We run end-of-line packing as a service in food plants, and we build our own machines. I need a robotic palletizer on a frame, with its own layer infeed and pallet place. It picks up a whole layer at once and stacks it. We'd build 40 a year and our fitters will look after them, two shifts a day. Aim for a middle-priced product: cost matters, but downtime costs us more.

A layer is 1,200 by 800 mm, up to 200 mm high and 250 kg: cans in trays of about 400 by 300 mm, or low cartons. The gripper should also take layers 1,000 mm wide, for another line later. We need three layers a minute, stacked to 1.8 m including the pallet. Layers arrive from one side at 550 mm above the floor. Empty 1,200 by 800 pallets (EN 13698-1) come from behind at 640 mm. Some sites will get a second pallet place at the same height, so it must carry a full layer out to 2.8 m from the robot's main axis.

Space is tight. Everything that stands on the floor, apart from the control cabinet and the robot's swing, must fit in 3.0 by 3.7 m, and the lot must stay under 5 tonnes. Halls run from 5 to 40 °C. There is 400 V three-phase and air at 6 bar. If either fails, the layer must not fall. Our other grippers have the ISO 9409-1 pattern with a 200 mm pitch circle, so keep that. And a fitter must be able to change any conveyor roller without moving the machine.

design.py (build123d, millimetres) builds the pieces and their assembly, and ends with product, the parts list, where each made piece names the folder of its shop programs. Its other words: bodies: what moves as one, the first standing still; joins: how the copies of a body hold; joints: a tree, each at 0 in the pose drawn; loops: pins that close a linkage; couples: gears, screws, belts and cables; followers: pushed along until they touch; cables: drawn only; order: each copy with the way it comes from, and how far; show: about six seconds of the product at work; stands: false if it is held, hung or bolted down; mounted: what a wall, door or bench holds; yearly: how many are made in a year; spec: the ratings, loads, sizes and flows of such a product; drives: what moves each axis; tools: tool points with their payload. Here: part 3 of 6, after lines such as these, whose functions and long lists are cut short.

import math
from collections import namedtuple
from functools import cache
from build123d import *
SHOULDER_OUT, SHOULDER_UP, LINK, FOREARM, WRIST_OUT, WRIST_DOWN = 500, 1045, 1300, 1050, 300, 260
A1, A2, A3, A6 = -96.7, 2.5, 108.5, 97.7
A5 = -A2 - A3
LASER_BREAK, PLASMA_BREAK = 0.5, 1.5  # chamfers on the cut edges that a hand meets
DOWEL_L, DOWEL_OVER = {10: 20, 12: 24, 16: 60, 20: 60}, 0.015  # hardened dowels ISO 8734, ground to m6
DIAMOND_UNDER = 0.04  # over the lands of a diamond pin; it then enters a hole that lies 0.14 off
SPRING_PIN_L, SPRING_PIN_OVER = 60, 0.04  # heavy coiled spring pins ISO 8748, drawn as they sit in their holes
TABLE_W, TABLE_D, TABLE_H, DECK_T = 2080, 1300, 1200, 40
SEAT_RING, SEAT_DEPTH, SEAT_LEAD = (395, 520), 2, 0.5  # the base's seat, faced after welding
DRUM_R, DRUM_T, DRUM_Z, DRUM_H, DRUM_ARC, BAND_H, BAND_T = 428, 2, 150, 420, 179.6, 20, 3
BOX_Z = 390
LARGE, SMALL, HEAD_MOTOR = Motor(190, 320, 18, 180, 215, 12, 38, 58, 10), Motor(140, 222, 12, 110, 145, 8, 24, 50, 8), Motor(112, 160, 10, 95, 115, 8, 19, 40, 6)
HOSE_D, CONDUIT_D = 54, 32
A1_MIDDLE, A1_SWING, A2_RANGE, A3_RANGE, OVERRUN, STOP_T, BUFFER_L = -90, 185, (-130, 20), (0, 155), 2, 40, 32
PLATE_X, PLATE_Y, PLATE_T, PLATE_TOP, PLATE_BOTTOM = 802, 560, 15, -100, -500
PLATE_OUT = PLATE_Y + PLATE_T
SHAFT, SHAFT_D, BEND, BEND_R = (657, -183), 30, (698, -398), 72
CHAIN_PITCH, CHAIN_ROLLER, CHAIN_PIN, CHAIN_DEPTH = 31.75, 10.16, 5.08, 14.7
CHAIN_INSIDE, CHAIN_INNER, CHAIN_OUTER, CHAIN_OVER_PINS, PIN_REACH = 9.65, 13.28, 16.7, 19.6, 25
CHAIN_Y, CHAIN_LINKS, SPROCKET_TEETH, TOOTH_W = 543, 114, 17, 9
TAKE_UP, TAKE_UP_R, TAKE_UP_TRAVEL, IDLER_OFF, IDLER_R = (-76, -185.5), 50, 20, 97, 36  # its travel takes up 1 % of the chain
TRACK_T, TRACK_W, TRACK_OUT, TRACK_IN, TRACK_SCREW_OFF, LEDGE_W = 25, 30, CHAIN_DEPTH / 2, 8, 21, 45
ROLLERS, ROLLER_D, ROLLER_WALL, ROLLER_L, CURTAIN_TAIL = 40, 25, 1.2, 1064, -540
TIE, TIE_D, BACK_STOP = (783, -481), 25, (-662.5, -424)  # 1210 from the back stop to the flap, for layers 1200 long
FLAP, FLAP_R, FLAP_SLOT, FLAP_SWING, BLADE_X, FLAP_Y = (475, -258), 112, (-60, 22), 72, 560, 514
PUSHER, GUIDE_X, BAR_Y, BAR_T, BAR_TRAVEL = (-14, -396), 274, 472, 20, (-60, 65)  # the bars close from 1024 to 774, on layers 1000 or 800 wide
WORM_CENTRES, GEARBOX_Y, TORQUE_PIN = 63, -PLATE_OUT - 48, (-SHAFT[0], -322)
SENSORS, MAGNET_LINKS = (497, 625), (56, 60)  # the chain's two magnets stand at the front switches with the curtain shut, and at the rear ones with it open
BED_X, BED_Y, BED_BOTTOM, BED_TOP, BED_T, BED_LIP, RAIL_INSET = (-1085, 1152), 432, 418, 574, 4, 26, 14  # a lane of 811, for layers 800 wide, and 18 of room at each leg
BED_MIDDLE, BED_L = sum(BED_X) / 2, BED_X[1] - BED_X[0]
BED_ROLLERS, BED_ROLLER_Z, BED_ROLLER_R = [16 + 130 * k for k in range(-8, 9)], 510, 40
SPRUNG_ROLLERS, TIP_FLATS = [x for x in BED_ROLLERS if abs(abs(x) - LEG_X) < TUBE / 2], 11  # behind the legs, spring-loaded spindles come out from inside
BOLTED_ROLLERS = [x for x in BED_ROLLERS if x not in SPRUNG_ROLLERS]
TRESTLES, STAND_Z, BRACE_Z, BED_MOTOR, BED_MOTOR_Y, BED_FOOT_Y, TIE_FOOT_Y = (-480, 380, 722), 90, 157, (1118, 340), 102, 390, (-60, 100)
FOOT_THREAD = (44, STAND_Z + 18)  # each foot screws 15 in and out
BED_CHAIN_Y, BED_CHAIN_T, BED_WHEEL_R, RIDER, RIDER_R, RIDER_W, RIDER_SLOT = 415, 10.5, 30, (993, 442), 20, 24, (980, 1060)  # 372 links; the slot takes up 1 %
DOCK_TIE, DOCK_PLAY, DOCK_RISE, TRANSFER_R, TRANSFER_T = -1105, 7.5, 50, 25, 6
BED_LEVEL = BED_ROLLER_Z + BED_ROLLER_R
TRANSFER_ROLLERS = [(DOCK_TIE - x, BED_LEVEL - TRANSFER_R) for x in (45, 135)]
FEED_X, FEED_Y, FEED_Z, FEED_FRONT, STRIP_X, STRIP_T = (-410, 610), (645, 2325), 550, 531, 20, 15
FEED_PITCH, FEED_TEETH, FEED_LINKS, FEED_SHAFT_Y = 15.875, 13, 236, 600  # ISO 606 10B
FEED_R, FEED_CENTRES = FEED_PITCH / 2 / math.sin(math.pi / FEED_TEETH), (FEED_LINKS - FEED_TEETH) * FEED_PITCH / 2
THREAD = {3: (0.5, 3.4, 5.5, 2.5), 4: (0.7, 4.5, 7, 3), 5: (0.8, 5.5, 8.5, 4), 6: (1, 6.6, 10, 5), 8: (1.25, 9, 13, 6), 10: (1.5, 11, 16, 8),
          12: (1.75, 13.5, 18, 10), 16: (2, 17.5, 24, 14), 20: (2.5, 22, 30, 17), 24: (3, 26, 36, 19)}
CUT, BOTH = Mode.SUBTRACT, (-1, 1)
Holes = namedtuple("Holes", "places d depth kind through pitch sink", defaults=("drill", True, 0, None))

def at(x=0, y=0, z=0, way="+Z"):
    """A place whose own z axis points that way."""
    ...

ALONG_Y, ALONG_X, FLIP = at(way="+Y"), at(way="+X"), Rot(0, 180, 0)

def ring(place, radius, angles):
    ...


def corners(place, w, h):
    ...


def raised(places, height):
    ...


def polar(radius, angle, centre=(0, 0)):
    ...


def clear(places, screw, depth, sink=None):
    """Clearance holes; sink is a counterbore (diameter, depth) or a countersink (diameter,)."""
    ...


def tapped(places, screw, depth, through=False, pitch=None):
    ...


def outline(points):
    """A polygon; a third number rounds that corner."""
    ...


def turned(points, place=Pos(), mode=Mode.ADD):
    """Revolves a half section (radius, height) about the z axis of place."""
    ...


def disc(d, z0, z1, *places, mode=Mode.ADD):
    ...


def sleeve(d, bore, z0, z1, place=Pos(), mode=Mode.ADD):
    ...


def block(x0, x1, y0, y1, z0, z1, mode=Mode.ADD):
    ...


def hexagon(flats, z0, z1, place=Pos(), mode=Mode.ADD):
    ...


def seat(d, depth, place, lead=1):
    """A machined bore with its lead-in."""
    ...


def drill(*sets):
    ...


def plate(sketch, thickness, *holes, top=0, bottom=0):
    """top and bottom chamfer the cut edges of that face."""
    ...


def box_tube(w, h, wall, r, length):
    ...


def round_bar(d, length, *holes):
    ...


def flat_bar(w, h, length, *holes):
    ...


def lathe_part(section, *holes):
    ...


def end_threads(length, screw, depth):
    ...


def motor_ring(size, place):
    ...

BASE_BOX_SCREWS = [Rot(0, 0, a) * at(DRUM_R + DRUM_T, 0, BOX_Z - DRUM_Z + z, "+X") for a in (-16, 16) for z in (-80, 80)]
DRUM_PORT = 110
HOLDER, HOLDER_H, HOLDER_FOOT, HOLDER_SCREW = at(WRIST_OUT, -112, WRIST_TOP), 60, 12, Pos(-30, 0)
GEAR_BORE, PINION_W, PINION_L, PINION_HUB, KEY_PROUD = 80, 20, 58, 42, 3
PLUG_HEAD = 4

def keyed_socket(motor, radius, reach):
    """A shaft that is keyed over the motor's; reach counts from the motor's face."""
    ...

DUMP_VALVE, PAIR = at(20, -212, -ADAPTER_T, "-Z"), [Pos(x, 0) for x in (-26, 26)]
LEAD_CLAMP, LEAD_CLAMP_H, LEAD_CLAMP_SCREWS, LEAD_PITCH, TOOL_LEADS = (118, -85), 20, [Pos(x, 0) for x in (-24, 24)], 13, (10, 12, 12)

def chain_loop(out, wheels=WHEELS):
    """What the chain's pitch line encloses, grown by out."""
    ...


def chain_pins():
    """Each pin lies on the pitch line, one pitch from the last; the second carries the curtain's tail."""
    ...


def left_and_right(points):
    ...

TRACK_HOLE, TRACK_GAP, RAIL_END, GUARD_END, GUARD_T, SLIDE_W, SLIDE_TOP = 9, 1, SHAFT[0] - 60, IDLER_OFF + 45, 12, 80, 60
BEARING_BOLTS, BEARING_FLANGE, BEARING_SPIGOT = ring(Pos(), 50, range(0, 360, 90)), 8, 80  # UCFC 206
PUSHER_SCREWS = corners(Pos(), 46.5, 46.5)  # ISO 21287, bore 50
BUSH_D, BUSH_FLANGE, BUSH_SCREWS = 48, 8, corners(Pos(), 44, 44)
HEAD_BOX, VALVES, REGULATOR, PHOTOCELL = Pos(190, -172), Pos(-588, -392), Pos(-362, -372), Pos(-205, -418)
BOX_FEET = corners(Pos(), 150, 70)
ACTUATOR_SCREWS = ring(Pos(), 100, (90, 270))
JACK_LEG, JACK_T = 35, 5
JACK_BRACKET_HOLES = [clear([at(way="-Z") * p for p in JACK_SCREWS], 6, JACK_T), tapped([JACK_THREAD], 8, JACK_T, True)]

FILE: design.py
def make_jack_bracket():
    with BuildPart() as part:
        extrude(Plane.YZ * outline([(0, 0), (JACK_LEG, 0), (JACK_LEG, JACK_T), (JACK_T, JACK_T), (JACK_T, JACK_LEG), (0, JACK_LEG)]), SLIDE_W / 2, both=True)
        drill(*JACK_BRACKET_HOLES)
    return part.part


TIE_BAR = (TIE_D, 2 * PLATE_Y, end_threads(2 * PLATE_Y, 8, 24))
ROLLER_BORE, BUSH_SEAT = ROLLER_D - 2 * ROLLER_WALL, 23
ROLLER_SEATS = Holes([at(z=ROLLER_L), at(way="-Z")], BUSH_SEAT, 16, "ream", False)
ROLLER_BUSH = [(2.65, -14), (10.7, -14), (BUSH_SEAT / 2 + 0.045, -12.5), (BUSH_SEAT / 2 + 0.045, 0), (12.3, 0), (12.3, 2), (2.65, 2)]  # it turns on a chain pin


def make_tie_bar():
    return round_bar(*TIE_BAR)


def make_roller_tube():
    with BuildPart() as part:
        sleeve(ROLLER_D, ROLLER_BORE, 0, ROLLER_L)
        drill(ROLLER_SEATS)
    return part.part


def make_roller_bush():
    return lathe_part(ROLLER_BUSH)


# Shafts: both ends, and the middles of their keyways (DIN 6885, 8 x 7)
KEY_W, KEY_H, KEY_L, KEY_Y = 8, 7, 28, CHAIN_Y - 10
SHAFT_LEAD, SHAFT_END = 1, PLATE_OUT + 42
DRIVE_SHAFT, RETURN_SHAFT = (GEARBOX_Y - 104, SHAFT_END, (GEARBOX_Y - 52, -KEY_Y, KEY_Y)), (-SHAFT_END, SHAFT_END, (-KEY_Y, KEY_Y))
# The flap hangs on two short shafts outside the lane; swung up, it leaves an entrance 224 high
FLAP_SHAFT, FLAP_JOURNAL = (FLAP_Y, PLATE_OUT + 90, (PLATE_OUT + 70,)), (-SHAFT_END, -FLAP_Y)


def plain_shaft(start, end):
    with BuildPart() as part:
        disc(SHAFT_D, start, end, ALONG_X)
        chamfer(part.edges().filter_by(GeomType.CIRCLE), SHAFT_LEAD)
    return part.part


def keyed_shaft(start, end, keys):
    with BuildPart() as part:
        add(plain_shaft(start, end))
        with BuildSketch(Plane.XY.offset(SHAFT_D / 2 + KEY_PROUD - KEY_H)), Locations([(x, 0) for x in keys]):
            SlotOverall(KEY_L, KEY_W)
        extrude(amount=KEY_H, mode=CUT)
    return part.part


def make_drive_shaft():
    return keyed_shaft(*DRIVE_SHAFT)


def make_return_shaft():
    return keyed_shaft(*RETURN_SHAFT)


def make_flap_shaft():
    return keyed_shaft(*FLAP_SHAFT)


def make_flap_journal():
    return plain_shaft(*FLAP_JOURNAL)


FLAP_T, BLADE_DROP = 8, 134
FLAP_TUBE = (30, 30, 2, 4, 2 * FLAP_Y)  # behind the blade; it carries the torque across
FLAP_PIN, BLADE = polar(FLAP_R, FLAP_SLOT[0]), (2 * (FLAP_Y + FLAP_T), 96, 8)  # arms and stubs lie outside the widest layer, so only the blade meets it
FLAP_STUB = (20, PLATE_OUT + 8 - FLAP_Y)
FLAP_ARM_HOLES = [Holes([at(z=FLAP_T)], SHAFT_D + 0.03, FLAP_T, "ream"), Holes([at(*FLAP_PIN, FLAP_T)], FLAP_STUB[0] + 0.03, FLAP_T, "ream")]


def flap_arm_blank():
    face = BLADE_X - FLAP[0]
    return outline([(-42, 8, 24), (14, 42, 24), (face, -78), (face, -166), (face - 22, -166, 8)])


def make_flap_arm():
    return plate(flap_arm_blank(), FLAP_T, *FLAP_ARM_HOLES)


def make_flap_stub():
    return round_bar(*FLAP_STUB)


def make_flap_tube():
    return box_tube(*FLAP_TUBE)


def flap_blade_blank():
    with BuildSketch() as sketch:
        RectangleRounded(*BLADE[:2], 8)
    return sketch.sketch


def make_flap_blade():
    return plate(flap_blade_blank(), BLADE[2])


GEARBOX_SCREWS, ARM_T = ring(Pos(), 47.5, (45, 135, 225, 315)), 5
SPACER_L = -GEARBOX_Y - ARM_T - PLATE_OUT
SPACER = [(5.5, 0), (14, 0), (14, SPACER_L - 0.5), (13.5, SPACER_L), (5.5, SPACER_L)]


def torque_arm_blank():
    drop = TORQUE_PIN[1] - SHAFT[1]
    with BuildSketch() as sketch:
        add(outline([(-74, 56, 44), (-16, drop - 24, 20), (16, drop - 24, 20), (74, 56, 44)]))
        Circle(27, mode=CUT)
        with Locations(GEARBOX_SCREWS):
            Circle(THREAD[8][1] / 2, mode=CUT)
        with Locations((0, drop)):
            Circle(THREAD[10][1] / 2, mode=CUT)
    return sketch.sketch


def make_torque_arm():
    return plate(torque_arm_blank(), ARM_T)


def make_spacer():
    return lathe_part(SPACER)


GUIDE_D, BAR_SINK = 25, 11
SIDE_BAR_HOLES = [clear([at(x, 0, BAR_T) for x in (-GUIDE_X, 0, GUIDE_X)], 10, BAR_T, (18, BAR_SINK))]
GUIDE_ROD = (GUIDE_D, 275, tapped([at(way="-Z")], 10, 20))


def side_bar_blank():
    with BuildSketch() as sketch:
        RectangleRounded(1020, 70, 12)
        with Locations(left_and_right([(PHOTOCELL.position.X - PUSHER[0], -35)])):
            SlotOverall(52, 26, rotation=90, mode=CUT)
    return sketch.sketch


def make_side_bar():
    return plate(side_bar_blank(), BAR_T, *SIDE_BAR_HOLES)


def make_guide_rod():
    return round_bar(*GUIDE_ROD)


RAIL_X, RAIL_T, RAIL_REACH = 540, 20, 45
SENSOR_RAIL_HOLES = [clear([at(x, 0, RAIL_T) for x in (400, 600)], 5, RAIL_T), tapped([at(x, RAIL_REACH, RAIL_T) for x in SENSORS], 12, RAIL_T, True, 1)]


def sensor_rail_blank():
    with BuildSketch() as sketch:
        with Locations((RAIL_X, 26)):
            RectangleRounded(340, 70, 4)
    return sketch.sketch


def make_sensor_rail():
    return plate(sensor_rail_blank(), RAIL_T, *SENSOR_RAIL_HOLES, top=LASER_BREAK, bottom=LASER_BREAK)


BOARD, BOARD_R, BOARD_HOLE, BOARD_POSTS = (124, 92, 1.6), 2, 3.2, corners(Pos(), 114, 82) + [Pos(0, 41)]
BOARD_SOCKETS = {"bus": (-44, -38), **{axis: (22 * k, 32) for k, axis in enumerate(("A6", "A5", "A3", "A2", "A1"), -2)}}


def make_resolver_board():
    with BuildSketch() as sketch:
        RectangleRounded(*BOARD[:2], BOARD_R)
    return plate(sketch.sketch, BOARD[2], Holes(raised(BOARD_POSTS, BOARD[2]), BOARD_HOLE, BOARD[2]))


# ---------------------------------------------------------------- conveyor

BED_H, STAND_Y = BED_TOP - BED_BOTTOM, BED_Y - 30
STAND_LEG_TUBE = (80, 60, 3, 5, BED_BOTTOM - STAND_Z)
STAND_TIE_TUBE = (60, 40, 3, 5, 2 * STAND_Y - 60)
BRACE_PLATE_T, BRACE_BOLTS = 6, [Pos(side * 43, 0) for side in BOTH]
STAND_BRACE_TUBE = (60, 40, 3, 5, TRESTLES[2] - TRESTLES[1] - 80 - 2 * BRACE_PLATE_T)
STAND_LEG_HOLES = [tapped([at(40, 0, BRACE_Z - STAND_Z, "+X") * p for p in BRACE_BOLTS], 6, 3, True)]
STAND_TIE_HOLES = [Holes([at(0, 20, STAND_TIE_TUBE[4] / 2 + y, "+Y") for y in TIE_FOOT_Y], 20, 3)]  # room for the stems of the feet
BEARER_TUBE, FEED_BEARER_TUBE = (60, 40, 3, 5, 1000), (60, 40, 3, 5, FEED_X[1] - FEED_X[0] + 80)
MOTOR_BED = (40, 60, 540)
HORN_TUBE = (80, 60, 3, 5, 154)
CHAIN_GUIDE, CHAIN_GUIDE_Z, CHAIN_GUIDE_SCREWS = (10, 25, BED_L - 80), 556, range(-830, 1021, 370)  # acetal; it holds the chain down on the sprockets
CHAIN_GUIDE_HOLES = [tapped([at(0, CHAIN_GUIDE[1] / 2, CHAIN_GUIDE[2] / 2 + x, "+Y") for x in CHAIN_GUIDE_SCREWS], 5, CHAIN_GUIDE[1], True)]
CASE_X, CASE_Y, CASE_Z, CASE_T, CASE_SCREWS = (930, 1168), 396, 290, 2, (1095, 1135)  # the chain case
FEED_RAIL_TUBE = (80, 60, 6, 9, FEED_Y[1] - FEED_Y[0])
FEED_LEG_TUBE = (60, 40, 3, 5, FEED_Z - 60 - STAND_Z)
STRIP_SCREWS, POST_SCREWS, GUIDE_SCREWS = (90, 590, 1090, 1590), (60, 500), range(-1050, 1051, 525)
MOTOR_FEET = (232, 512)
MOTOR_BED_HOLES = [Holes([at(0, -30, z, "-Y") for z in MOTOR_FEET], 11, 60)]
FEED_RAIL_HOLES = [tapped([at(STRIP_X, -30, z, "-Y") for z in STRIP_SCREWS], 6, 6, True)]
GUIDE_RAIL = (25, BED_L, clear([at(0, 12.5, BED_L / 2 + x, "+Y") for x in GUIDE_SCREWS], 6, 25, (11, 7)))
FAR_RAIL = (25, BED_L + 154, GUIDE_RAIL[2])
GUIDE_TIP, GUIDE_LEAD = 600, 30
FEED_GUIDE = (25, GUIDE_TIP + 1, clear([at(0, -12.5, z, "-Y") for z in POST_SCREWS], 6, 25, (11, 15)))
STRIP_SINK, STRIP_SINK_D, STRIP_GROWTH = STRIP_T - 4.4, 13, 2.5  # the second screw holds the acetal strip; at the others it grows and shrinks in slots
STRIP_SEATS = [at(x - FEED_RAIL_TUBE[4] / 2, 0, STRIP_T) for x in STRIP_SCREWS]
WEAR_STRIP_HOLES = [clear(STRIP_SEATS[1:2], 6, STRIP_T, (STRIP_SINK_D, STRIP_SINK))]
WEAR_STRIP_SLOTS = [(p.position.X, width + 2 * STRIP_GROWTH, width, depth) for width, depth in ((STRIP_SINK_D, STRIP_SINK), (THREAD[6][1], STRIP_T)) for p in STRIP_SEATS[:1] + STRIP_SEATS[2:]]


def drilled_tube(size, *holes):
    with BuildPart() as part:
        add(box_tube(*size))
        drill(*holes)
    return part.part


WEB = Pos(-BED_MIDDLE, -BED_BOTTOM - BED_H / 2)  # from the conveyor's x and z to the side's web
LIP_END = CASE_X[0] + 10 - BED_MIDDLE
RAIL_HOLES, CASE_HOLES = clear([at(x, BED_H / 2, RAIL_INSET, "+Y") for x in GUIDE_SCREWS], 6, BED_T), tapped([WEB * at(x, RIDER[1], 0, "-Z") for x in CASE_SCREWS], 6, BED_T, True)


def web_holes(driven):
    """For the rollers; on the chain's side also slots for its rider, and for its guide to grow in. The other side lies end for end."""
    seats = lambda rollers: [Pos((x - BED_MIDDLE) * BOTH[driven], BED_ROLLER_Z + WEB.position.Y) for x in rollers]
    with BuildSketch() as sketch:
        with Locations(seats(BOLTED_ROLLERS)):
            Circle(THREAD[10][1] / 2)
        with Locations(seats(SPRUNG_ROLLERS)):
            RegularPolygon(TIP_FLATS / 2 + 0.15, 6, major_radius=False)
        if driven:
            with Locations(WEB * Pos(sum(RIDER_SLOT) / 2, RIDER[1])):
                SlotCenterToCenter(RIDER_SLOT[1] - RIDER_SLOT[0], THREAD[10][1])
            with Locations([WEB * Pos(BED_MIDDLE + x, CHAIN_GUIDE_Z) for x in CHAIN_GUIDE_SCREWS]):
                SlotCenterToCenter(6, THREAD[5][1])
    return sketch.sketch


def bed_channel(driven):
    h, t = BED_H / 2, BED_T
    extrude(Plane.YZ * outline([(-h, BED_LIP), (-h, 0, 2 * t), (h, 0, 2 * t), (h, BED_LIP), (h - t, BED_LIP), (h - t, t, t), (t - h, t, t), (t - h, BED_LIP)]), BED_L / 2, both=True)
    chamfer(edges().filter_by(Axis.X).group_by(Axis.Z)[-1], LASER_BREAK)
    extrude(web_holes(driven), t, dir=(0, 0, 1), mode=CUT)
    drill(RAIL_HOLES)


def make_bed_side():
    with BuildPart() as part:
        bed_channel(False)
    return part.part


def make_chain_side():
    with BuildPart() as part:
        bed_channel(True)
        block(LIP_END, BED_L / 2, -BED_H / 2, 2 * BED_T - BED_H / 2, 0, BED_LIP, CUT)  # the chain's way down to the motor
        drill(CASE_HOLES)
    return part.part


def case_front_blank(bottom):
    with BuildSketch() as sketch:
        add(outline([(CASE_X[0], bottom), (CASE_X[1], bottom), (CASE_X[1], RIDER[1] + 14, 6), (CASE_SCREWS[0] - 15, RIDER[1] + 14, 6), (CASE_SCREWS[0] - 15, RIDER[1] - 12), (CASE_X[0], RIDER[1] - 12, 6)]))
        with Locations([(x, RIDER[1]) for x in CASE_SCREWS]):
            Circle(THREAD[6][1] / 2, mode=CUT)
    return sketch.sketch


def make_case_front():
    """Its foot is folded in to make the floor."""
    t, depth = CASE_T, BED_Y + CASE_T - CASE_Y
    with BuildPart() as part:
        extrude(case_front_blank(CASE_Z + 2 * t), t, dir=(0, 0, 1))
        extrude(Plane.YZ.offset(CASE_X[0]) * outline([(CASE_Z, depth), (CASE_Z, 0, 2 * t), (CASE_Z + 10, 0), (CASE_Z + 10, t), (CASE_Z + t, t, t), (CASE_Z + t, depth)]), CASE_X[1] - CASE_X[0], dir=(1, 0, 0))
    return part.part


def shaft_notch():
    """The gear motor's face covers it."""
    with BuildSketch() as sketch, Locations((sum(CASE_X) - BED_MOTOR[0], BED_BOTTOM)):
        SlotCenterToCenter(2 * (BED_BOTTOM - BED_MOTOR[1]), 36, rotation=90)
    return sketch.sketch


def make_case_back():
    t, depth, (a, b) = CASE_T, BED_Y - CASE_Y, CASE_X
    with BuildPart() as part:
        extrude(Plane.XZ.offset(-BED_BOTTOM) * outline([(a, depth), (a, 0, 2 * t), (b, 0, 2 * t), (b, depth), (b - t, depth), (b - t, t, t), (a + t, t, t), (a + t, depth)]), BED_BOTTOM - CASE_Z - 2 * t, dir=(0, -1, 0))
        extrude(shaft_notch(), t, dir=(0, 0, 1), mode=CUT)
    return part.part


def make_stand_leg():
    return drilled_tube(STAND_LEG_TUBE, *STAND_LEG_HOLES)


def make_stand_tie():
    return drilled_tube(STAND_TIE_TUBE, *STAND_TIE_HOLES)


def make_stand_brace():
    return box_tube(*STAND_BRACE_TUBE)


def brace_plate_blank():
    with BuildSketch() as sketch:
        RectangleRounded(110, 48, 5)
        with Locations(BRACE_BOLTS):
            Circle(THREAD[6][1] / 2, mode=CUT)
    return sketch.sketch


def make_brace_plate():
    return plate(brace_plate_blank(), BRACE_PLATE_T)


TRANSFER_CELL = (DOCK_TIE, BED_LEVEL + 30)
TRANSFER_CHEEK_HOLES = [tapped([at(*TRANSFER_CELL, TRANSFER_T)], 12, TRANSFER_T, True, 1)]


def transfer_cheek_blank():
    """It arches over the head's nose tie bar."""
    root, tip, notch = BED_X[0] + 42, TRANSFER_ROLLERS[-1][0] - 20, TIE_D / 2 + DOCK_PLAY
    top, arch, low = BED_LEVEL + 48, BED_LEVEL - 3, BED_LEVEL - 46
    with BuildSketch() as sketch:
        add(outline([(root, BED_BOTTOM + 20, 5), (root, top, 10), (DOCK_TIE - 30, top, 30), (tip, BED_LEVEL - 5, 14), (tip, low, 14), (DOCK_TIE - notch, low, 5),
                     (DOCK_TIE - notch, arch, 16), (DOCK_TIE + notch, arch, 16), (DOCK_TIE + notch, BED_BOTTOM + 20, 5)]))
        with Locations(TRANSFER_ROLLERS):
            Circle(THREAD[10][1] / 2, mode=CUT)
    return sketch.sketch


def make_transfer_cheek():
    return plate(transfer_cheek_blank(), TRANSFER_T, *TRANSFER_CHEEK_HOLES)


def make_feed_bearer():
    return box_tube(*FEED_BEARER_TUBE)


def make_bearer():
    return box_tube(*BEARER_TUBE)


def make_motor_bed():
    return flat_bar(*MOTOR_BED, *MOTOR_BED_HOLES)


def make_chain_guide():
    return flat_bar(*CHAIN_GUIDE, *CHAIN_GUIDE_HOLES)


def make_horn():
    return box_tube(*HORN_TUBE)


def make_feed_rail():
    return drilled_tube(FEED_RAIL_TUBE, *FEED_RAIL_HOLES)


def make_feed_leg():
    return box_tube(*FEED_LEG_TUBE)


def make_guide_rail():
    return round_bar(*GUIDE_RAIL)


def make_far_rail():
    return round_bar(*FAR_RAIL)


def make_feed_guide():
    """Its far end is mitred to lead the pallet in."""
    with BuildPart() as part:
        add(round_bar(*FEED_GUIDE))
        split(bisect_by=Plane(Pos(-FEED_GUIDE[0] / 2, 0, GUIDE_TIP) * Rot(0, 90 - GUIDE_LEAD, 0)), keep=Keep.BOTTOM)
    return part.part


TAB_T, TAB_CELL, TAB_POST, PALLET_STOP_T = 6, Pos(18, 0), Pos(48, 0), 15
RAIL_TAB_HOLES = [tapped(raised([TAB_CELL], TAB_T), 12, TAB_T, True, 1), tapped(raised([TAB_POST], TAB_T), 6, TAB_T, True)]


def rail_tab_blank():
    return outline([(0, -30), (68, -30, 8), (68, 30, 8), (0, 30)])


def make_rail_tab():
    return plate(rail_tab_blank(), TAB_T, *RAIL_TAB_HOLES)


def pallet_stop_blank():
    """It stands 60 above the chains."""
    return outline([(0, 0), (0, 90, 5), (-30, 90, 10), (-110, 15, 10), (-110, 0)])


def make_pallet_stop():
    return plate(pallet_stop_blank(), PALLET_STOP_T)


def wear_strip_blank():
    with BuildSketch() as sketch:
        RectangleRounded(FEED_RAIL_TUBE[4], 34, 5)
    return sketch.sketch


def make_wear_strip():
    with BuildPart() as part:
        add(plate(wear_strip_blank(), STRIP_T, *WEAR_STRIP_HOLES))
        for x, length, width, depth in WEAR_STRIP_SLOTS:
            with BuildSketch(at(x, 0, STRIP_T)):
                SlotOverall(length, width)
            extrude(amount=-depth, mode=CUT)
    return part.part


# The pallet chains' drive
CHEEK_T, FEED_TORQUE_PIN, FEED_BOX_W = 10, Pos(0, 100), 80
CHEEK_X = (FEED_X[0] - 40 - CHEEK_T, FEED_X[1] + 40)
FEED_BOX_X = CHEEK_X[0] - SPACER_L - FEED_BOX_W  # on the left, where it has room to slide off
FEED_SHAFT = (FEED_BOX_X, CHEEK_X[1] + CHEEK_T + 40, (FEED_X[0] + STRIP_X + 10, FEED_X[1] + STRIP_X - 10, FEED_BOX_X + FEED_BOX_W / 2))
FEED_CHEEK_HOLES = [tapped(raised(BEARING_BOLTS + [FEED_TORQUE_PIN], CHEEK_T), 10, CHEEK_T, True)]

def feed_cheek_blank():
    with BuildSketch() as sketch:
        add(outline([(-66, FEED_FRONT - FEED_SHAFT_Y, 30), (66, FEED_FRONT - FEED_SHAFT_Y), (66, 125, 8), (-16, 125, 8), (-66, 40, 40)]))
        Circle(BEARING_SPIGOT / 2 + 0.3, mode=CUT)
    return sketch.sketch


def make_feed_cheek():
    return plate(feed_cheek_blank(), CHEEK_T, *FEED_CHEEK_HOLES)


def idler_cheek_blank():
    """The idler is clamped in its slot, which takes up 1 % of the chain."""
    with BuildSketch() as sketch:
        add(outline([(-20, -125, 8), (40, -125, 8), (40, 35, 20), (-20, 35, 15)]))
        with Locations((0, 5)):
            SlotCenterToCenter(20, THREAD[10][1], rotation=90, mode=CUT)
    return sketch.sketch


def make_idler_cheek():
    return plate(idler_cheek_blank(), CHEEK_T)


def make_feed_shaft():
    return keyed_shaft(*FEED_SHAFT)


PAD_T = 15
FOOT_PAD_HOLES = [tapped([at(z=PAD_T)], 16, PAD_T, True)]


def foot_pad_blank():
    with BuildSketch() as sketch:
        RectangleRounded(88, 88, 6)
    return sketch.sketch


def make_foot_pad():
    return plate(foot_pad_blank(), PAD_T, *FOOT_PAD_HOLES)


def end_guard_blank():
    with BuildSketch() as sketch:
        add(outline([(-30, -85, 8), (110, -85, 8), (110, 45, 8), (75, 85, 8), (15, 85, 8), (-30, 10, 8)]))
        with Locations((42, -25)):
            Circle(42, mode=CUT)
    return sketch.sketch


def make_end_guard():
    return plate(end_guard_blank(), 4)


POST_HOLES = [tapped([at(0, -45, 4)], 12, 4, True, 1)]


def sensor_post_blank():
    with BuildSketch() as sketch:
        RectangleRounded(64, 150, 5)
        with Locations((0, 20)), GridLocations(28, 22, 2, 4):
            Circle(4.5, mode=CUT)
    return sketch.sketch


def make_sensor_post():
    return plate(sensor_post_blank(), 4, *POST_HOLES)


# ---------------------------------------------------------------- other bought parts

@cache
def screw(standard, d, length):
    head, key = THREAD[d][2:]
    with BuildPart() as part:
        shank = [(0, -length), (d / 2 - 0.5, -length), (d / 2, 0.5 - length), (d / 2, 0)]
        if standard == "ISO4017":
            turned(shank + [(0, 0)])
            hexagon(head, 0, 0.63 * d)
        elif standard == "ISO7380":
            turned(shank + [(0.875 * d, 0), (0.875 * d, 0.1 * d), (0.65 * d, 0.38 * d), (0.4 * d, 0.55 * d), (0, 0.55 * d)])
            hexagon(key - 1, 0.2 * d, d, mode=CUT)
        else:
            turned(shank + [(head / 2, 0), (head / 2, d), (0, d)])
            hexagon(key, 0.45 * d, d, mode=CUT)
    return part.part


def make_set_screw():
    with BuildPart() as part:
        disc(6, -6, 0)
        hexagon(3, -3, 0, mode=CUT)
    return part.part


def nut(d, flats, height):
    with BuildPart() as part:
        hexagon(flats, 0, height)
        disc(d, 0, height, mode=CUT)
    return part.part


def grommet(hole, bore, length):
    r = hole / 2 + 0.3
    return lathe_part([(bore / 2, -length, 2), (r - 2, -length), (r, 2 - length), (r, 0), (r + 6, 0), (r + 6, 5, 2), (bore / 2, 5, 4)])


BASE_WASHER, TRACK_WASHER, LOCK_WASHER = (44, 25, 4), (12, 6.4, 1.6), (21, 10.7, 2.5)
M10_WASHER, BEAM_WASHER, TOOL_WASHER = (20, 10.5, 2), (28, 10.5, 4), (35, 13, 5)


def washer(d, bore, thickness):
    return lathe_part([(bore / 2, 0), (d / 2, 0), (d / 2, thickness), (bore / 2, thickness)])


def washer_screw(standard, d, length, size):
    """A screw with a captive washer under its head."""
    with BuildPart() as part:
        add(screw(standard, d, length))
        disc(size[0], -size[2], 0)
    return part.part


def dowel(d, length):
    return lathe_part([(0, 0), (0.4 * d, 0), (d / 2, d / 10), (d / 2, length - d / 10), (0.4 * d, length), (0, length)])


def diamond_pin(d):
    """Its lands touch only across the line to the round pin or spigot, so that the distance between the two may be off."""
    half = DOWEL_L[d] / 2
    with BuildPart() as part:
        add(dowel(d + DOWEL_OVER, DOWEL_L[d]))
        sleeve(d + 2, d - DIAMOND_UNDER, half, DOWEL_L[d], mode=CUT)
        with BuildSketch(Plane.XY.offset(half)):
            Circle(d / 2 + 1)
            add(outline([(0.35 * d, 0), (0, 0.75 * d), (-0.35 * d, 0), (0, -0.75 * d)]), mode=CUT)
        extrude(amount=half, mode=CUT)
    return part.part


def spring_pin(d):
    bore, r = 0.28 * d, (d + SPRING_PIN_OVER) / 2
    return lathe_part([(bore, 0), (r - 0.5, 0), (r, 3), (r, SPRING_PIN_L - 3), (r - 0.5, SPRING_PIN_L), (bore, SPRING_PIN_L)])


def make_buffer():
    return lathe_part([(0, -16), (5, -16), (5, 0), (22, 0), (22, BUFFER_L, 3), (0, BUFFER_L)])


def o_ring(bore, cord):
    with BuildPart() as part:
        Torus((bore + cord) / 2, cord / 2)
    return part.part


def make_oil_plug():
    with BuildPart() as part:
        turned([(0, -10), (6, -10), (6, 0), (8.5, 0), (8.5, PLUG_HEAD), (0, PLUG_HEAD)])
        hexagon(6, -2, PLUG_HEAD, mode=CUT)
    return part.part


def make_key():
    with BuildSketch() as sketch:
        SlotOverall(KEY_L, KEY_W)
    return plate(sketch.sketch, KEY_H)


def keyed_bore(z0, z1):
    disc(SHAFT_D + 0.03, z0, z1, mode=CUT)
    block(-KEY_W / 2, KEY_W / 2, 0, SHAFT_D / 2 + KEY_PROUD + 0.3, z0, z1, CUT)


SPROCKET_HUB, SPROCKET_STEP = 50, 360 / SPROCKET_TEETH
SPROCKET_THREADS = [tapped([at(0, SPROCKET_HUB / 2, 15, "+Y")], 6, 7, True)]


def sprocket(radius, teeth):
    """The keyway lies under the middle of a tooth, so the two on a shaft are in step when they face each other."""
    gap = outline([(radius - 10.7, 0, 5.6), (radius + 10, -12), (radius + 10, 12)])
    with BuildPart() as part:
        with BuildSketch():
            Circle(radius + 3.5)
            with PolarLocations(0, teeth, 90 + 180 / teeth):
                add(gap, mode=CUT)
        extrude(amount=TOOTH_W / 2, both=True)
        disc(SPROCKET_HUB, 0, 25.5)
        keyed_bore(-7, 26)
        drill(*SPROCKET_THREADS)
    return part.part


# A link lies along x about its middle; +z looks toward the side plate.
LINK_PINS, EYE_RELIEF = [Pos(side * CHAIN_PITCH / 2, 0) for side in BOTH], (0.3, 0)


def link_plates(inside, outside):
    radii = [(CHAIN_DEPTH - relief) / 2 for relief in EYE_RELIEF]
    rear, front = ([polar(side * r, side * a, (side * CHAIN_PITCH / 2, 0)) for a in (-112, 0, 112)] for side, r in zip(BOTH, radii))
    with BuildPart() as part:
        with BuildSketch(Plane.XY.offset(inside / 2), Plane.XY.offset(-outside / 2)):
            with BuildLine():
                ThreePointArc(*rear)
                ThreePointArc(*front)
                for side, k in zip(BOTH, (0, 2)):
                    ThreePointArc(rear[k], (0, side * 4.2), front[k])
            make_face()
        extrude(amount=(outside - inside) / 2, dir=(0, 0, 1))
    return part.part


def make_inner_link():
    """Its bushes and rollers are drawn as one."""
    with BuildPart() as part:
        add(link_plates(CHAIN_INSIDE, CHAIN_INNER))
        for relief, place in zip(EYE_RELIEF, LINK_PINS):
            disc(CHAIN_ROLLER - relief, -CHAIN_INSIDE / 2, CHAIN_INSIDE / 2, place)
        disc(CHAIN_PIN + 0.08, -CHAIN_INNER, CHAIN_INNER, *LINK_PINS, mode=CUT)
    return part.part


def make_carrier_link():
    """An outer link whose extended pins carry two rollers of the curtain."""
    with BuildPart() as part:
        add(link_plates(CHAIN_INNER + 0.2, CHAIN_OUTER))
        disc(CHAIN_PIN, -CHAIN_OUTER / 2 - PIN_REACH, CHAIN_OVER_PINS / 2, *LINK_PINS)
    return part.part


PINS = chain_pins()
LINKS = [Pos((a + b) / 2) * Rot(0, 0, math.degrees(math.atan2(b.Y - a.Y, b.X - a.X))) for a, b in zip(PINS, PINS[1:])]


def make_chain():
    """The plain links that close the loop over both sprockets and the take-up; its end pins lie in the curtain's first and last link."""
    with BuildPart() as part:
        for first, plates in enumerate((link_plates(CHAIN_INNER + 0.2, CHAIN_OUTER), link_plates(CHAIN_INSIDE, CHAIN_INNER)), ROLLERS + 1):
            add([place * plates for place in LINKS[first::2]])
        disc(CHAIN_PIN, -CHAIN_OUTER / 2, CHAIN_OUTER / 2, *map(Pos, PINS[ROLLERS + 1:]))
        disc(CHAIN_ROLLER, -CHAIN_INSIDE / 2, CHAIN_INSIDE / 2, *map(Pos, PINS[ROLLERS + 2:-1]))
    return part.part


MAGNET = (15, 8, 8)  # N42, on an inner link between two outer plates, one pole toward the side plate: 3 mT at a switch, through the acetal rail
IDLER_HUB, IDLER_W = 26, 14


def idler_wheel(pitch_r):
    """Its rim runs between the chain's plates; z runs inward from the face that it is bolted to."""
    rim, shoulder, start = pitch_r - CHAIN_ROLLER / 2, pitch_r - (TRACK_OUT if pitch_r == TAKE_UP_R else 10), PLATE_Y - GUARD_T - CHAIN_Y - TOOTH_W / 2
    return lathe_part([(IDLER_HUB / 2 + 0.05, start), (rim, start), (rim, start + TOOTH_W), (shoulder, start + TOOTH_W), (shoulder, IDLER_W - 0.5), (IDLER_HUB / 2 + 0.05, IDLER_W - 0.5)])


def shoulder_screw(length):
    with BuildPart() as part:
        turned([(0, -length - 9), (2.5, -length - 9), (3, -length - 8.5), (3, -length), (4, -length), (4, 0), (7, 0), (7, 3.5), (6, 4.5), (0, 4.5)])
        hexagon(4, 1.5, 4.5, mode=CUT)
    return part.part


def make_guide_bush():
    """Its flange lies against the inside of the side plate."""
    with BuildPart() as part:
        with BuildSketch():
            RectangleRounded(58, 58, 6)
        extrude(amount=BUSH_FLANGE)
        turned([(0, 0), (BUSH_D / 2, 0), (BUSH_D / 2, -41), (BUSH_D / 2 - 1, -42), (17, -42), (17, -119), (16, -120), (0, -120)])
        seat(GUIDE_D + 0.1, 130, at(z=BUSH_FLANGE))
        drill(clear(raised(BUSH_SCREWS, BUSH_FLANGE), 6, BUSH_FLANGE))
    return part.part


def make_bearing_housing():
    return lathe_part([(31, -8), (BEARING_SPIGOT / 2, -8), (BEARING_SPIGOT / 2, 0), (62.5, 0), (62.5, BEARING_FLANGE, 1.5), (38, BEARING_FLANGE), (36, 23, 3), (22.05, 23), (22.05, 16), (27, 16), (27, 4),
                       (22.05, 4), (22.05, -2), (31, -2)], Holes(raised(BEARING_BOLTS, BEARING_FLANGE), 12, BEARING_FLANGE))


def make_bearing_insert():
    return lathe_part([(SHAFT_D / 2, -5.9), (22, -5.9), (22, 4.1), (26.95, 4.1), (26.95, 15.9), (22, 15.9), (22, 32.2), (SHAFT_D / 2, 32.2)], *INSERT_THREADS)


INSERT_THREADS = [tapped([at(0, 22, 27.2, "+Y")], 6, 7, True)]
WORM_FLANGE = at(112, WORM_CENTRES, 52, "+X")
GEARBOX_THREADS = [tapped([p * at(way="-Z") for p in GEARBOX_SCREWS], 8, 13), tapped(motor_ring(HEAD_MOTOR, WORM_FLANGE), 8, 12, True)]


def make_gearbox_case():
    with BuildPart() as part:
        extrude(Pos(0, 0, 2) * outline([(-76, -78, 6), (76, -78, 6), (76, 108, 6), (-76, 108, 6)]), 100)
        with BuildSketch(Plane.XY.offset(92)), Locations((0, 15)):
            RectangleRounded(136, 168, 8)
        extrude(amount=10, mode=CUT)
        disc(128, 0, 104)
        disc(9, 98, 104, *ring(Pos(), 50, range(0, 360, 30)), mode=CUT)
        disc(14, 90, 103, *ring(Pos(), 66, range(22, 360, 45)))
        disc(100, -38, 0, WORM_FLANGE)
        extrude(WORM_FLANGE * outline([(i * 59, j * 59, 8) for i, j in ((-1, -1), (1, -1), (1, 1), (-1, 1))]), -12)
        disc(16, 0, 14, at(-76, 98, 80, "-X"))  # breather
        hexagon(14, 92, 101, Pos(12, 88))  # oil plug
        disc(45.1, 0, 104, mode=CUT)
        disc(66, 100, 104, mode=CUT)
        disc(98, 35.8, 68.2, mode=CUT)
        disc(32.1, -170.2, 0, WORM_FLANGE, mode=CUT)
        disc(HEAD_MOTOR.spigot_d, -9, 0, WORM_FLANGE, mode=CUT)
        drill(*GEARBOX_THREADS)
    return part.part


def make_gearbox_wheel():
    with BuildPart() as part:
        disc(45, 0, 106)
        disc(93, 36, 68)
        keyed_bore(-1, 107)
    return part.part


def make_gearbox_worm():
    with BuildPart() as part:
        keyed_socket(HEAD_MOTOR, 16, 170)
    return part.part


PISTON = (BAR_TRAVEL[1] + 12, BAR_TRAVEL[1] + 32)  # its two faces, from the cylinder's foot
PUSHER_THREADS, PISTON_THREADS = [tapped([p * at(way="-Z") for p in PUSHER_SCREWS], 8, 14)], [tapped([at(z=BAR_Y - PLATE_OUT, way="-Z")], 10, 20)]
PUSHER_SWITCH = at(0, 35, 60, "+Y")


def make_pusher_cylinder():
    with BuildPart() as part:
        with BuildSketch(Plane.XY, Plane.XY.offset(136)):
            RectangleRounded(65, 65, 7)
        extrude(amount=30)
        disc(58, 30, 136)
        disc(12, 30, 169, *PUSHER_SCREWS)
        disc(40, -9, 0)
        disc(14, 0, 16, *[at(0, 32, z, "+Y") for z in (18, 150)])  # push-in fittings
        block(-4, 4, 27, 35, 32, 134)  # position sensor
        disc(50, PISTON[0] - BAR_TRAVEL[1], PISTON[1] - BAR_TRAVEL[0], mode=CUT)
        disc(20.1, -10, 100, mode=CUT)
        disc(40, 163, 166, mode=CUT)
        drill(*PUSHER_THREADS)
    return part.part


def make_pusher_piston():
    tip = BAR_Y - PLATE_OUT
    return lathe_part([(0, tip), (10, tip), (10, PISTON[0]), (24.95, PISTON[0]), (24.95, PISTON[1]), (0, PISTON[1])], *PISTON_THREADS)


VANE_PORTS = [at(75, 0, z, "+X") for z in (60, 95)]


def make_flap_actuator():
    with BuildPart() as part:
        with BuildSketch():
            SlotCenterToCenter(200, 44, rotation=90)
        extrude(amount=7.5)
        disc(150, 0, 124)
        disc(14, -2, 12, *VANE_PORTS)
        disc(46.1, 0, 50, mode=CUT)
        disc(130, 43.8, 114.2, mode=CUT)
        drill(clear(raised(ACTUATOR_SCREWS, 7.5), 10, 7.5))
    return part.part


def make_flap_vane():
    with BuildPart() as part:
        disc(46, 1, 44)
        disc(129, 44, 114)
        keyed_bore(0, 48)
    return part.part


VALVE_X, VALVE_INPUTS = {"flap": -13, "far bar": 13, "near bar": 39}, [at(-39, y, 50) for y in (-22, -4, 14, 32)]
VALVE_PORTS = {name: [at(x, -34, z, "-Y") for z in (23, 41)] for name, x in VALVE_X.items()}


def make_valve_group():
    with BuildPart() as part:
        block(-50, 50, -46, 46, 0, 14)
        for name, x in VALVE_X.items():
            block(x - 7, x + 7, -34, 44, 14, 50)
            disc(12, 0, 14, *VALVE_PORTS[name])
        block(-46, -32, -34, 44, 14, 44)
        disc(9, -6, 0, *VALVE_INPUTS)
        drill(clear(raised(PAIR, 14), 5, 14))
    return part.part


def make_regulator():
    with BuildPart() as part:
        block(-34, 34, -12, 12, 0, 6)
        block(-20, 20, -24, 24, 0, 46)
        disc(32, 0, 36, at(0, -24, 24, "-Y"))
        disc(36, 46, 58)
        drill(clear(raised(PAIR, 6), 5, 6))
    return part.part


AIR_PORTS, DUMP_PLUG = [at(0, -15, 24, "-Y")] + [at(x, 15, 24, "+Y") for x in (-10, 10)], at(0, 14, 62, "+Y")


def make_dump_valve():
    with BuildPart() as part:
        block(-34, 34, -15, 15, 0, 6)
        block(-20, 20, -15, 15, 0, 46)
        block(-14, 14, -14, 14, 46, 76)  # both solenoids and spool switch
        disc(17, 0, 16, *AIR_PORTS)
        drill(clear(raised(PAIR, 6), 5, 6))
    return part.part


CELL_REACH, SWITCH_REACH, SENSOR_L = 30, 40, 64


def sensor(reach):
    with BuildPart() as part:
        disc(12, -reach, SENSOR_L - reach)
        hexagon(17, 0, 4)
    return part.part


# Enclosures: width, height, depth
HEAD_CASE, BOARD_CASE, BASE_CASE = (192, 146, 62), (170, 130, 52), (320, 260, 120)


def lid_screws(size):
    return corners(at(z=size[2]), size[0] - 16, size[1] - 16)


def enclosure(size, glands):
    w, h, depth = size
    with BuildPart() as part:
        with BuildSketch():
            RectangleRounded(w, h, 7)
        extrude(amount=depth)
        block(3 - w / 2, w / 2 - 3, 3 - h / 2, h / 2 - 3, 4, depth, CUT)
        disc(13, 0, -depth, *lid_screws(size))
        for place, cable in glands:
            hexagon(cable + 10, 0, 16, place)
            disc(cable + 1, -4, 16, place, mode=CUT)
        drill(tapped(lid_screws(size), 4, 12))
    return part.part


def lid(size):
    with BuildPart() as part:
        with BuildSketch():
            RectangleRounded(*size[:2], 7)
        extrude(amount=12)
        chamfer(part.edges().group_by(Axis.Z)[-1], 1.5)
        block(15 - size[0] / 2, size[0] / 2 - 15, 3 - size[1] / 2, size[1] / 2 - 3, 0, 9, CUT)
        drill(clear(raised(lid_screws(size), 12 - size[2]), 4, 12, (8, 5)))
    return part.part


HEAD_GLANDS = [at(x, -HEAD_CASE[1] / 2, 34, "-Y") for x in range(-65, 66, 26)]
SIDE_GLANDS = [at(-HEAD_CASE[0] / 2, y, 38, "-X") for y in (-35, 0, 30)]
HEAD_SOCKETS, SOCKET_L = [at(x, HEAD_CASE[1] / 2, 34, "+Y") for x in (-30, 45)], 22


def make_head_box():
    with BuildPart() as part:
        add(enclosure(HEAD_CASE, [(p, 8) for p in HEAD_GLANDS] + [(p, 12) for p in SIDE_GLANDS]))
        disc(26, 0, SOCKET_L, *HEAD_SOCKETS)
        block(-66, 66, -40, 40, 4, 46)  # terminal strip
        drill(clear(raised(BOX_FEET, 4), 5, 4))
    return part.part


BOARD_GLANDS = [at(x, BOARD_CASE[1] / 2, 36, "+Y") for x in range(-55, 56, 22)]
BOARD_THREADS = [tapped(raised(BOARD_POSTS, 14), 3, 7)]


def make_board_box():
    with BuildPart() as part:
        add(enclosure(BOARD_CASE, [(p, 8) for p in BOARD_GLANDS]))
        disc(7, 4, 14, *BOARD_POSTS)
        drill(clear(corners(at(z=4), 70, 50), 5, 4), *BOARD_THREADS)
    return part.part


BASE_BOX = at(DRUM_R + 14, 0, BOX_Z - DRUM_Z, "+X") * Rot(0, 0, 90)
BASE_PORTS = {name: at(side * BASE_CASE[0] / 2, 36 * k, 58, way) for side, way, names in zip(BOTH, ("-X", "+X"), (
    ("air 1", "air 2", "bed cell", "stop cell", "entry cell"), ("earth", "conveyor", "infeed", "transfer cell", "transfer 1", "transfer 2"))) for k, name in enumerate(names, -3)}
BASE_BOX_FEET = [BASE_BOX.inverse() * p for p in BASE_BOX_SCREWS]
BASE_BOX_THREADS = [tapped([p * at(way="-Z") for p in BASE_BOX_FEET], 6, 13)]


def make_base_box():
    """With the sockets for the cabinet's motor, data and tool cables on its underside."""
    with BuildPart() as part:
        add(enclosure(BASE_CASE, []))
        disc(18, 0, 32, *BASE_BOX_FEET)
        disc(DRUM_PORT, -1, 5, mode=CUT)
        block(3 - BASE_CASE[0] / 2, BASE_CASE[0] / 2 - 3, -35, 35, 98, 114)  # terminal strip
        block(-130, -10, -160, -130, 35, 85)
        disc(36, 0, 28, *[at(x, -130, 60, "-Y") for x in (40, 105)])
        disc(20, 0, 16, *BASE_PORTS.values())
        drill(*BASE_BOX_THREADS)
    return part.part


CLAMP_THREADS = [tapped([at(x, way="-Z") for x in (-22, 22)], 8, 13)]
CLAMP_H, TWIN, TWIN_H = 46, 22, 21


def make_hose_clamp():
    with BuildPart() as part:
        extrude(Plane.XZ * outline([(-35, 0), (35, 0), (42, 26, 8), (42, CLAMP_H + 40, 34), (-42, CLAMP_H + 40, 34), (-42, 26, 8)]), 18, both=True)
        disc(HOSE_D, -20, 20, at(z=CLAMP_H, way="+Y"), mode=CUT)
        drill(*CLAMP_THREADS)
    return part.part


def make_twin_clamp():
    with BuildPart() as part:
        extrude(Plane.YZ * outline([(-2 * TWIN, 0), (2 * TWIN, 0), (2 * TWIN, 2 * TWIN_H, 12), (-2 * TWIN, 2 * TWIN_H, 12)]), 15, both=True)
        disc(CONDUIT_D, -16, 16, *[at(0, side * TWIN, TWIN_H, "+X") for side in BOTH], mode=CUT)
        drill(clear([at(z=2 * TWIN_H)], 8, 2 * TWIN_H))
    return part.part


def make_conduit_holder():
    with BuildPart() as part:
        extrude(Plane.XZ * outline([(22, 0), (-40, 0), (-40, HOLDER_FOOT), (-22, HOLDER_FOOT), (-22, HOLDER_H + 22, 18), (22, HOLDER_H + 22, 18)]), 12, both=True)
        disc(CONDUIT_D, -13, 13, at(z=HOLDER_H, way="+Y"), mode=CUT)
        drill(clear(raised([HOLDER_SCREW], HOLDER_FOOT), 8, HOLDER_FOOT))
    return part.part


LEAD_CLAMP_THREADS = [tapped([p * at(way="-Z") for p in LEAD_CLAMP_SCREWS], 5, 11)]


def make_lead_clamp():
    with BuildPart() as part:
        add(flat_bar(58, 20, LEAD_CLAMP_H, *LEAD_CLAMP_THREADS))
        for k, d in enumerate(TOOL_LEADS, -1):
            disc(d, -11, 11, at(k * LEAD_PITCH, 0, LEAD_CLAMP_H / 2, "+Y"), mode=CUT)
    return part.part


def make_levelling_foot():
    with BuildPart() as part:
        turned([(0, 0), (56, 0), (56, 10, 4), (14, 22), (8, 26), (8, FOOT_THREAD[1]), (0, FOOT_THREAD[1])])
        hexagon(24, FOOT_THREAD[0] - 12, FOOT_THREAD[0])
        disc(11, 0, 22, Pos(0, 40), mode=CUT)  # for its floor anchor
    return part.part


SPINDLE_L = 2 * (BED_Y - BED_T)
SPINDLE_ENDS, TIP_DEPTH = [at(z=SPINDLE_L / 2), at(z=-SPINDLE_L / 2, way="-Z")], 22
SPINDLE_THREADS = [tapped(SPINDLE_ENDS, 10, 20)]


def spindle(*holes):
    end = SPINDLE_L / 2
    return lathe_part([(0, -end), (14, -end), (14, 20 - end), (10, 20 - end), (10, end - 4), (14, end - 4), (14, end), (0, end)], *holes)


def make_bed_spindle():
    return spindle(*SPINDLE_THREADS)


def make_sprung_spindle():
    with BuildPart() as part:
        add(spindle())
        for end in SPINDLE_ENDS:
            hexagon(TIP_FLATS, -TIP_DEPTH, 0, end, CUT)
    return part.part


def make_spindle_tip():
    """It springs out into the web. The spring and its room are left out."""
    with BuildPart() as part:
        hexagon(TIP_FLATS, -TIP_DEPTH, 2 * BED_T)
    return part.part


def make_bed_roller():
    near, far, face, r = 20.5 - SPINDLE_L / 2, SPINDLE_L / 2 - 4.5, BED_Y - BED_LIP, BED_ROLLER_R
    return lathe_part([(10.05, near), (r, near, 3), (r, face, 3), (BED_WHEEL_R, face), (BED_WHEEL_R, far), (10.05, far), (10.05, face - 22), (r - 3, face - 22), (r - 3, near + 22), (10.05, near + 22)])


TRANSFER_FACE = BED_Y - 20
TRANSFER_THREADS, TRANSFER_LEAD = [tapped([at(z=BED_Y), at(z=-BED_Y, way="-Z")], 10, 20)], at(0, -14, BED_Y - 8, "-Y")


def make_transfer_motor():
    """The spindle of a motor roller, with its motor and gears."""
    face = TRANSFER_FACE
    return lathe_part([(0, -BED_Y), (14, -BED_Y), (14, -face), (8, -face), (8, face - 280), (21, face - 280), (21, face - 24), (8, face - 24), (8, face), (14, face), (14, BED_Y), (0, BED_Y)], *TRANSFER_THREADS)


def make_transfer_roller():
    end, r = TRANSFER_FACE - 0.5, TRANSFER_R
    return lathe_part([(8.05, -end), (r, -end, 2), (r, end, 2), (8.05, end), (8.05, end - 22), (r - 3, end - 22), (r - 3, 22 - end), (8.05, 22 - end)])


def make_rider_bolt():
    """Its square neck slides in the slot, so the rider is set from inside."""
    with BuildPart() as part:
        turned([(0, -40), (5, -40), (5, 0), (11, 0), (11, 1.5), (6, 4.8, 6), (0, 4.8)])
        block(-5.2, 5.2, -5.2, 5.2, -3.5, 0)
    return part.part


def make_bed_chain():
    wheels = [((BED_ROLLERS[0], BED_ROLLER_Z), BED_WHEEL_R), (RIDER, -RIDER_R - BED_CHAIN_T), (BED_MOTOR, BED_WHEEL_R), ((BED_ROLLERS[-1], BED_ROLLER_Z), BED_WHEEL_R)]
    with BuildPart() as part:
        with BuildSketch():
            add(chain_loop(BED_CHAIN_T, wheels))
            add(chain_loop(0, wheels), mode=CUT)
        extrude(amount=8.5, both=True)
    return part.part


MOTOR_BED_Y = -240
BED_MOTOR_FEET = [at(x, 90, MOTOR_BED_Y + y - BED_MOTOR_Y, "-Y") for x in (-85, 85) for y in MOTOR_FEET]


def make_bed_motor():
    with BuildPart() as part:
        turned([(0, -290), (60, -290), (60, -296), (88, -296, 16), (88, -190), (78, -190), (78, 90), (86, 90), (86, 290, 10), (15.05, 290), (15.05, 240), (20, 240), (20, 219.8), (0, 219.8)])
        block(-110, 110, 76, 90, -145, 185)
        drill(clear(raised(BED_MOTOR_FEET, 14), 10, 14))
    return part.part


def make_bed_motor_shaft():
    a, b = (BED_CHAIN_Y - BED_MOTOR_Y + side * 12 for side in BOTH)
    return lathe_part([(0, 220), (19.9, 220), (19.9, 239.8), (15, 239.8), (15, a), (BED_WHEEL_R, a), (BED_WHEEL_R, b), (0, b)])


def make_feed_chain():
    """Its plates are drawn as two bands, with every fourth roller along the straight runs."""
    with BuildPart() as part:
        with BuildSketch(Plane.XY.offset(CHAIN_INSIDE / 2), Plane.XY.offset(-CHAIN_OUTER / 2)), Locations((0, FEED_CENTRES / 2)):
            SlotCenterToCenter(FEED_CENTRES, 2 * FEED_R + CHAIN_DEPTH, rotation=90)
            SlotCenterToCenter(FEED_CENTRES, 2 * FEED_R - CHAIN_DEPTH, rotation=90, mode=CUT)
        extrude(amount=(CHAIN_OUTER - CHAIN_INSIDE) / 2, dir=(0, 0, 1))
        disc(CHAIN_ROLLER, -CHAIN_INSIDE / 2, CHAIN_INSIDE / 2, *[Pos(side * FEED_R, k * FEED_PITCH) for side in BOTH for k in range(3, (FEED_LINKS - FEED_TEETH) // 2, 4)], Pos(0, -FEED_R),
             *ring(Pos(0, FEED_CENTRES), FEED_R, [90 + 360 * k / FEED_TEETH for k in range(-3, 4)]))
    return part.part


def make_feed_idler():
    return lathe_part([(IDLER_HUB / 2 + 0.05, -TOOTH_W / 2), (FEED_R - CHAIN_ROLLER / 2, -TOOTH_W / 2), (FEED_R - CHAIN_ROLLER / 2, TOOTH_W / 2), (IDLER_HUB / 2 + 0.05, TOOTH_W / 2)])


FEED_HUB, FEED_PLUG = (-7, 40 - STRIP_X), at(-35, 230, FEED_BOX_W / 2, "-X")


def make_feed_idler_hub():
    return lathe_part([(5.1, FEED_HUB[0]), (IDLER_HUB / 2, FEED_HUB[0]), (IDLER_HUB / 2, FEED_HUB[1]), (5.1, FEED_HUB[1])])


def make_feed_motor():
    with BuildPart() as part:
        extrude(outline([(-55, -58, 8), (90, -58, 8), (90, 58, 8), (-55, 58, 8)]), FEED_BOX_W)
        extrude(Pos(0, 0, FEED_BOX_W - 7.5) * outline([(-30, 50), (30, 50), (14, 116, 10), (-14, 116, 10)]), 7.5)
        turned([(0, 50), (30, 50), (30, 145), (68, 145, 6), (68, 370, 16), (0, 370)], at(55, 0, FEED_BOX_W / 2, "+Y"))
        block(FEED_PLUG.position.X, 0, 195, 265, 5, FEED_BOX_W - 5)
        disc(45.1, 0, FEED_BOX_W, mode=CUT)
        disc(81, 19.9, FEED_BOX_W - 19.9, mode=CUT)
        drill(clear(raised([FEED_TORQUE_PIN], FEED_BOX_W), 10, 7.5))
    return part.part


def make_feed_motor_hub():
    with BuildPart() as part:
        disc(45, 0, FEED_BOX_W)
        disc(80, 20, FEED_BOX_W - 20)  # worm wheel
        keyed_bore(0, FEED_BOX_W)
    return part.part


# ---------------------------------------------------------------- frames

ROBOT = Pos(0, 0, TABLE_H - SEAT_DEPTH)
COLUMN = ROBOT * Rot(0, 0, A1)
LINK_ARM = COLUMN * Pos(SHOULDER_OUT, 0, SHOULDER_UP) * Rot(0, A2, 0)
ARM = LINK_ARM * Pos(LINK, 0, 0) * Rot(0, A3, 0)
WRIST = ARM * Pos(FOREARM, 0, 0) * Rot(0, A5, 0)
HEAD = WRIST * Pos(WRIST_OUT, 0, -WRIST_DOWN) * Rot(0, 0, A6)

# ---------------------------------------------------------------- assembly

PLACES, BODIES, JOINS, JOINTS, LOOPS, COUPLES, FOLLOWERS, DRIVES, STANDARD = {}, {"ground": []}, [], [], [], [], [], [], {}
SCREW_NAMES = {"ISO4762": "Cap screw", "ISO4017": "Bolt", "ISO7380": "Button screw"}


def point(place):
    return [round(v, 3) for v in place.position]


def heading(place):
    return [round(v, 6) for v in (place * Pos(0, 0, 1)).position - place.position]
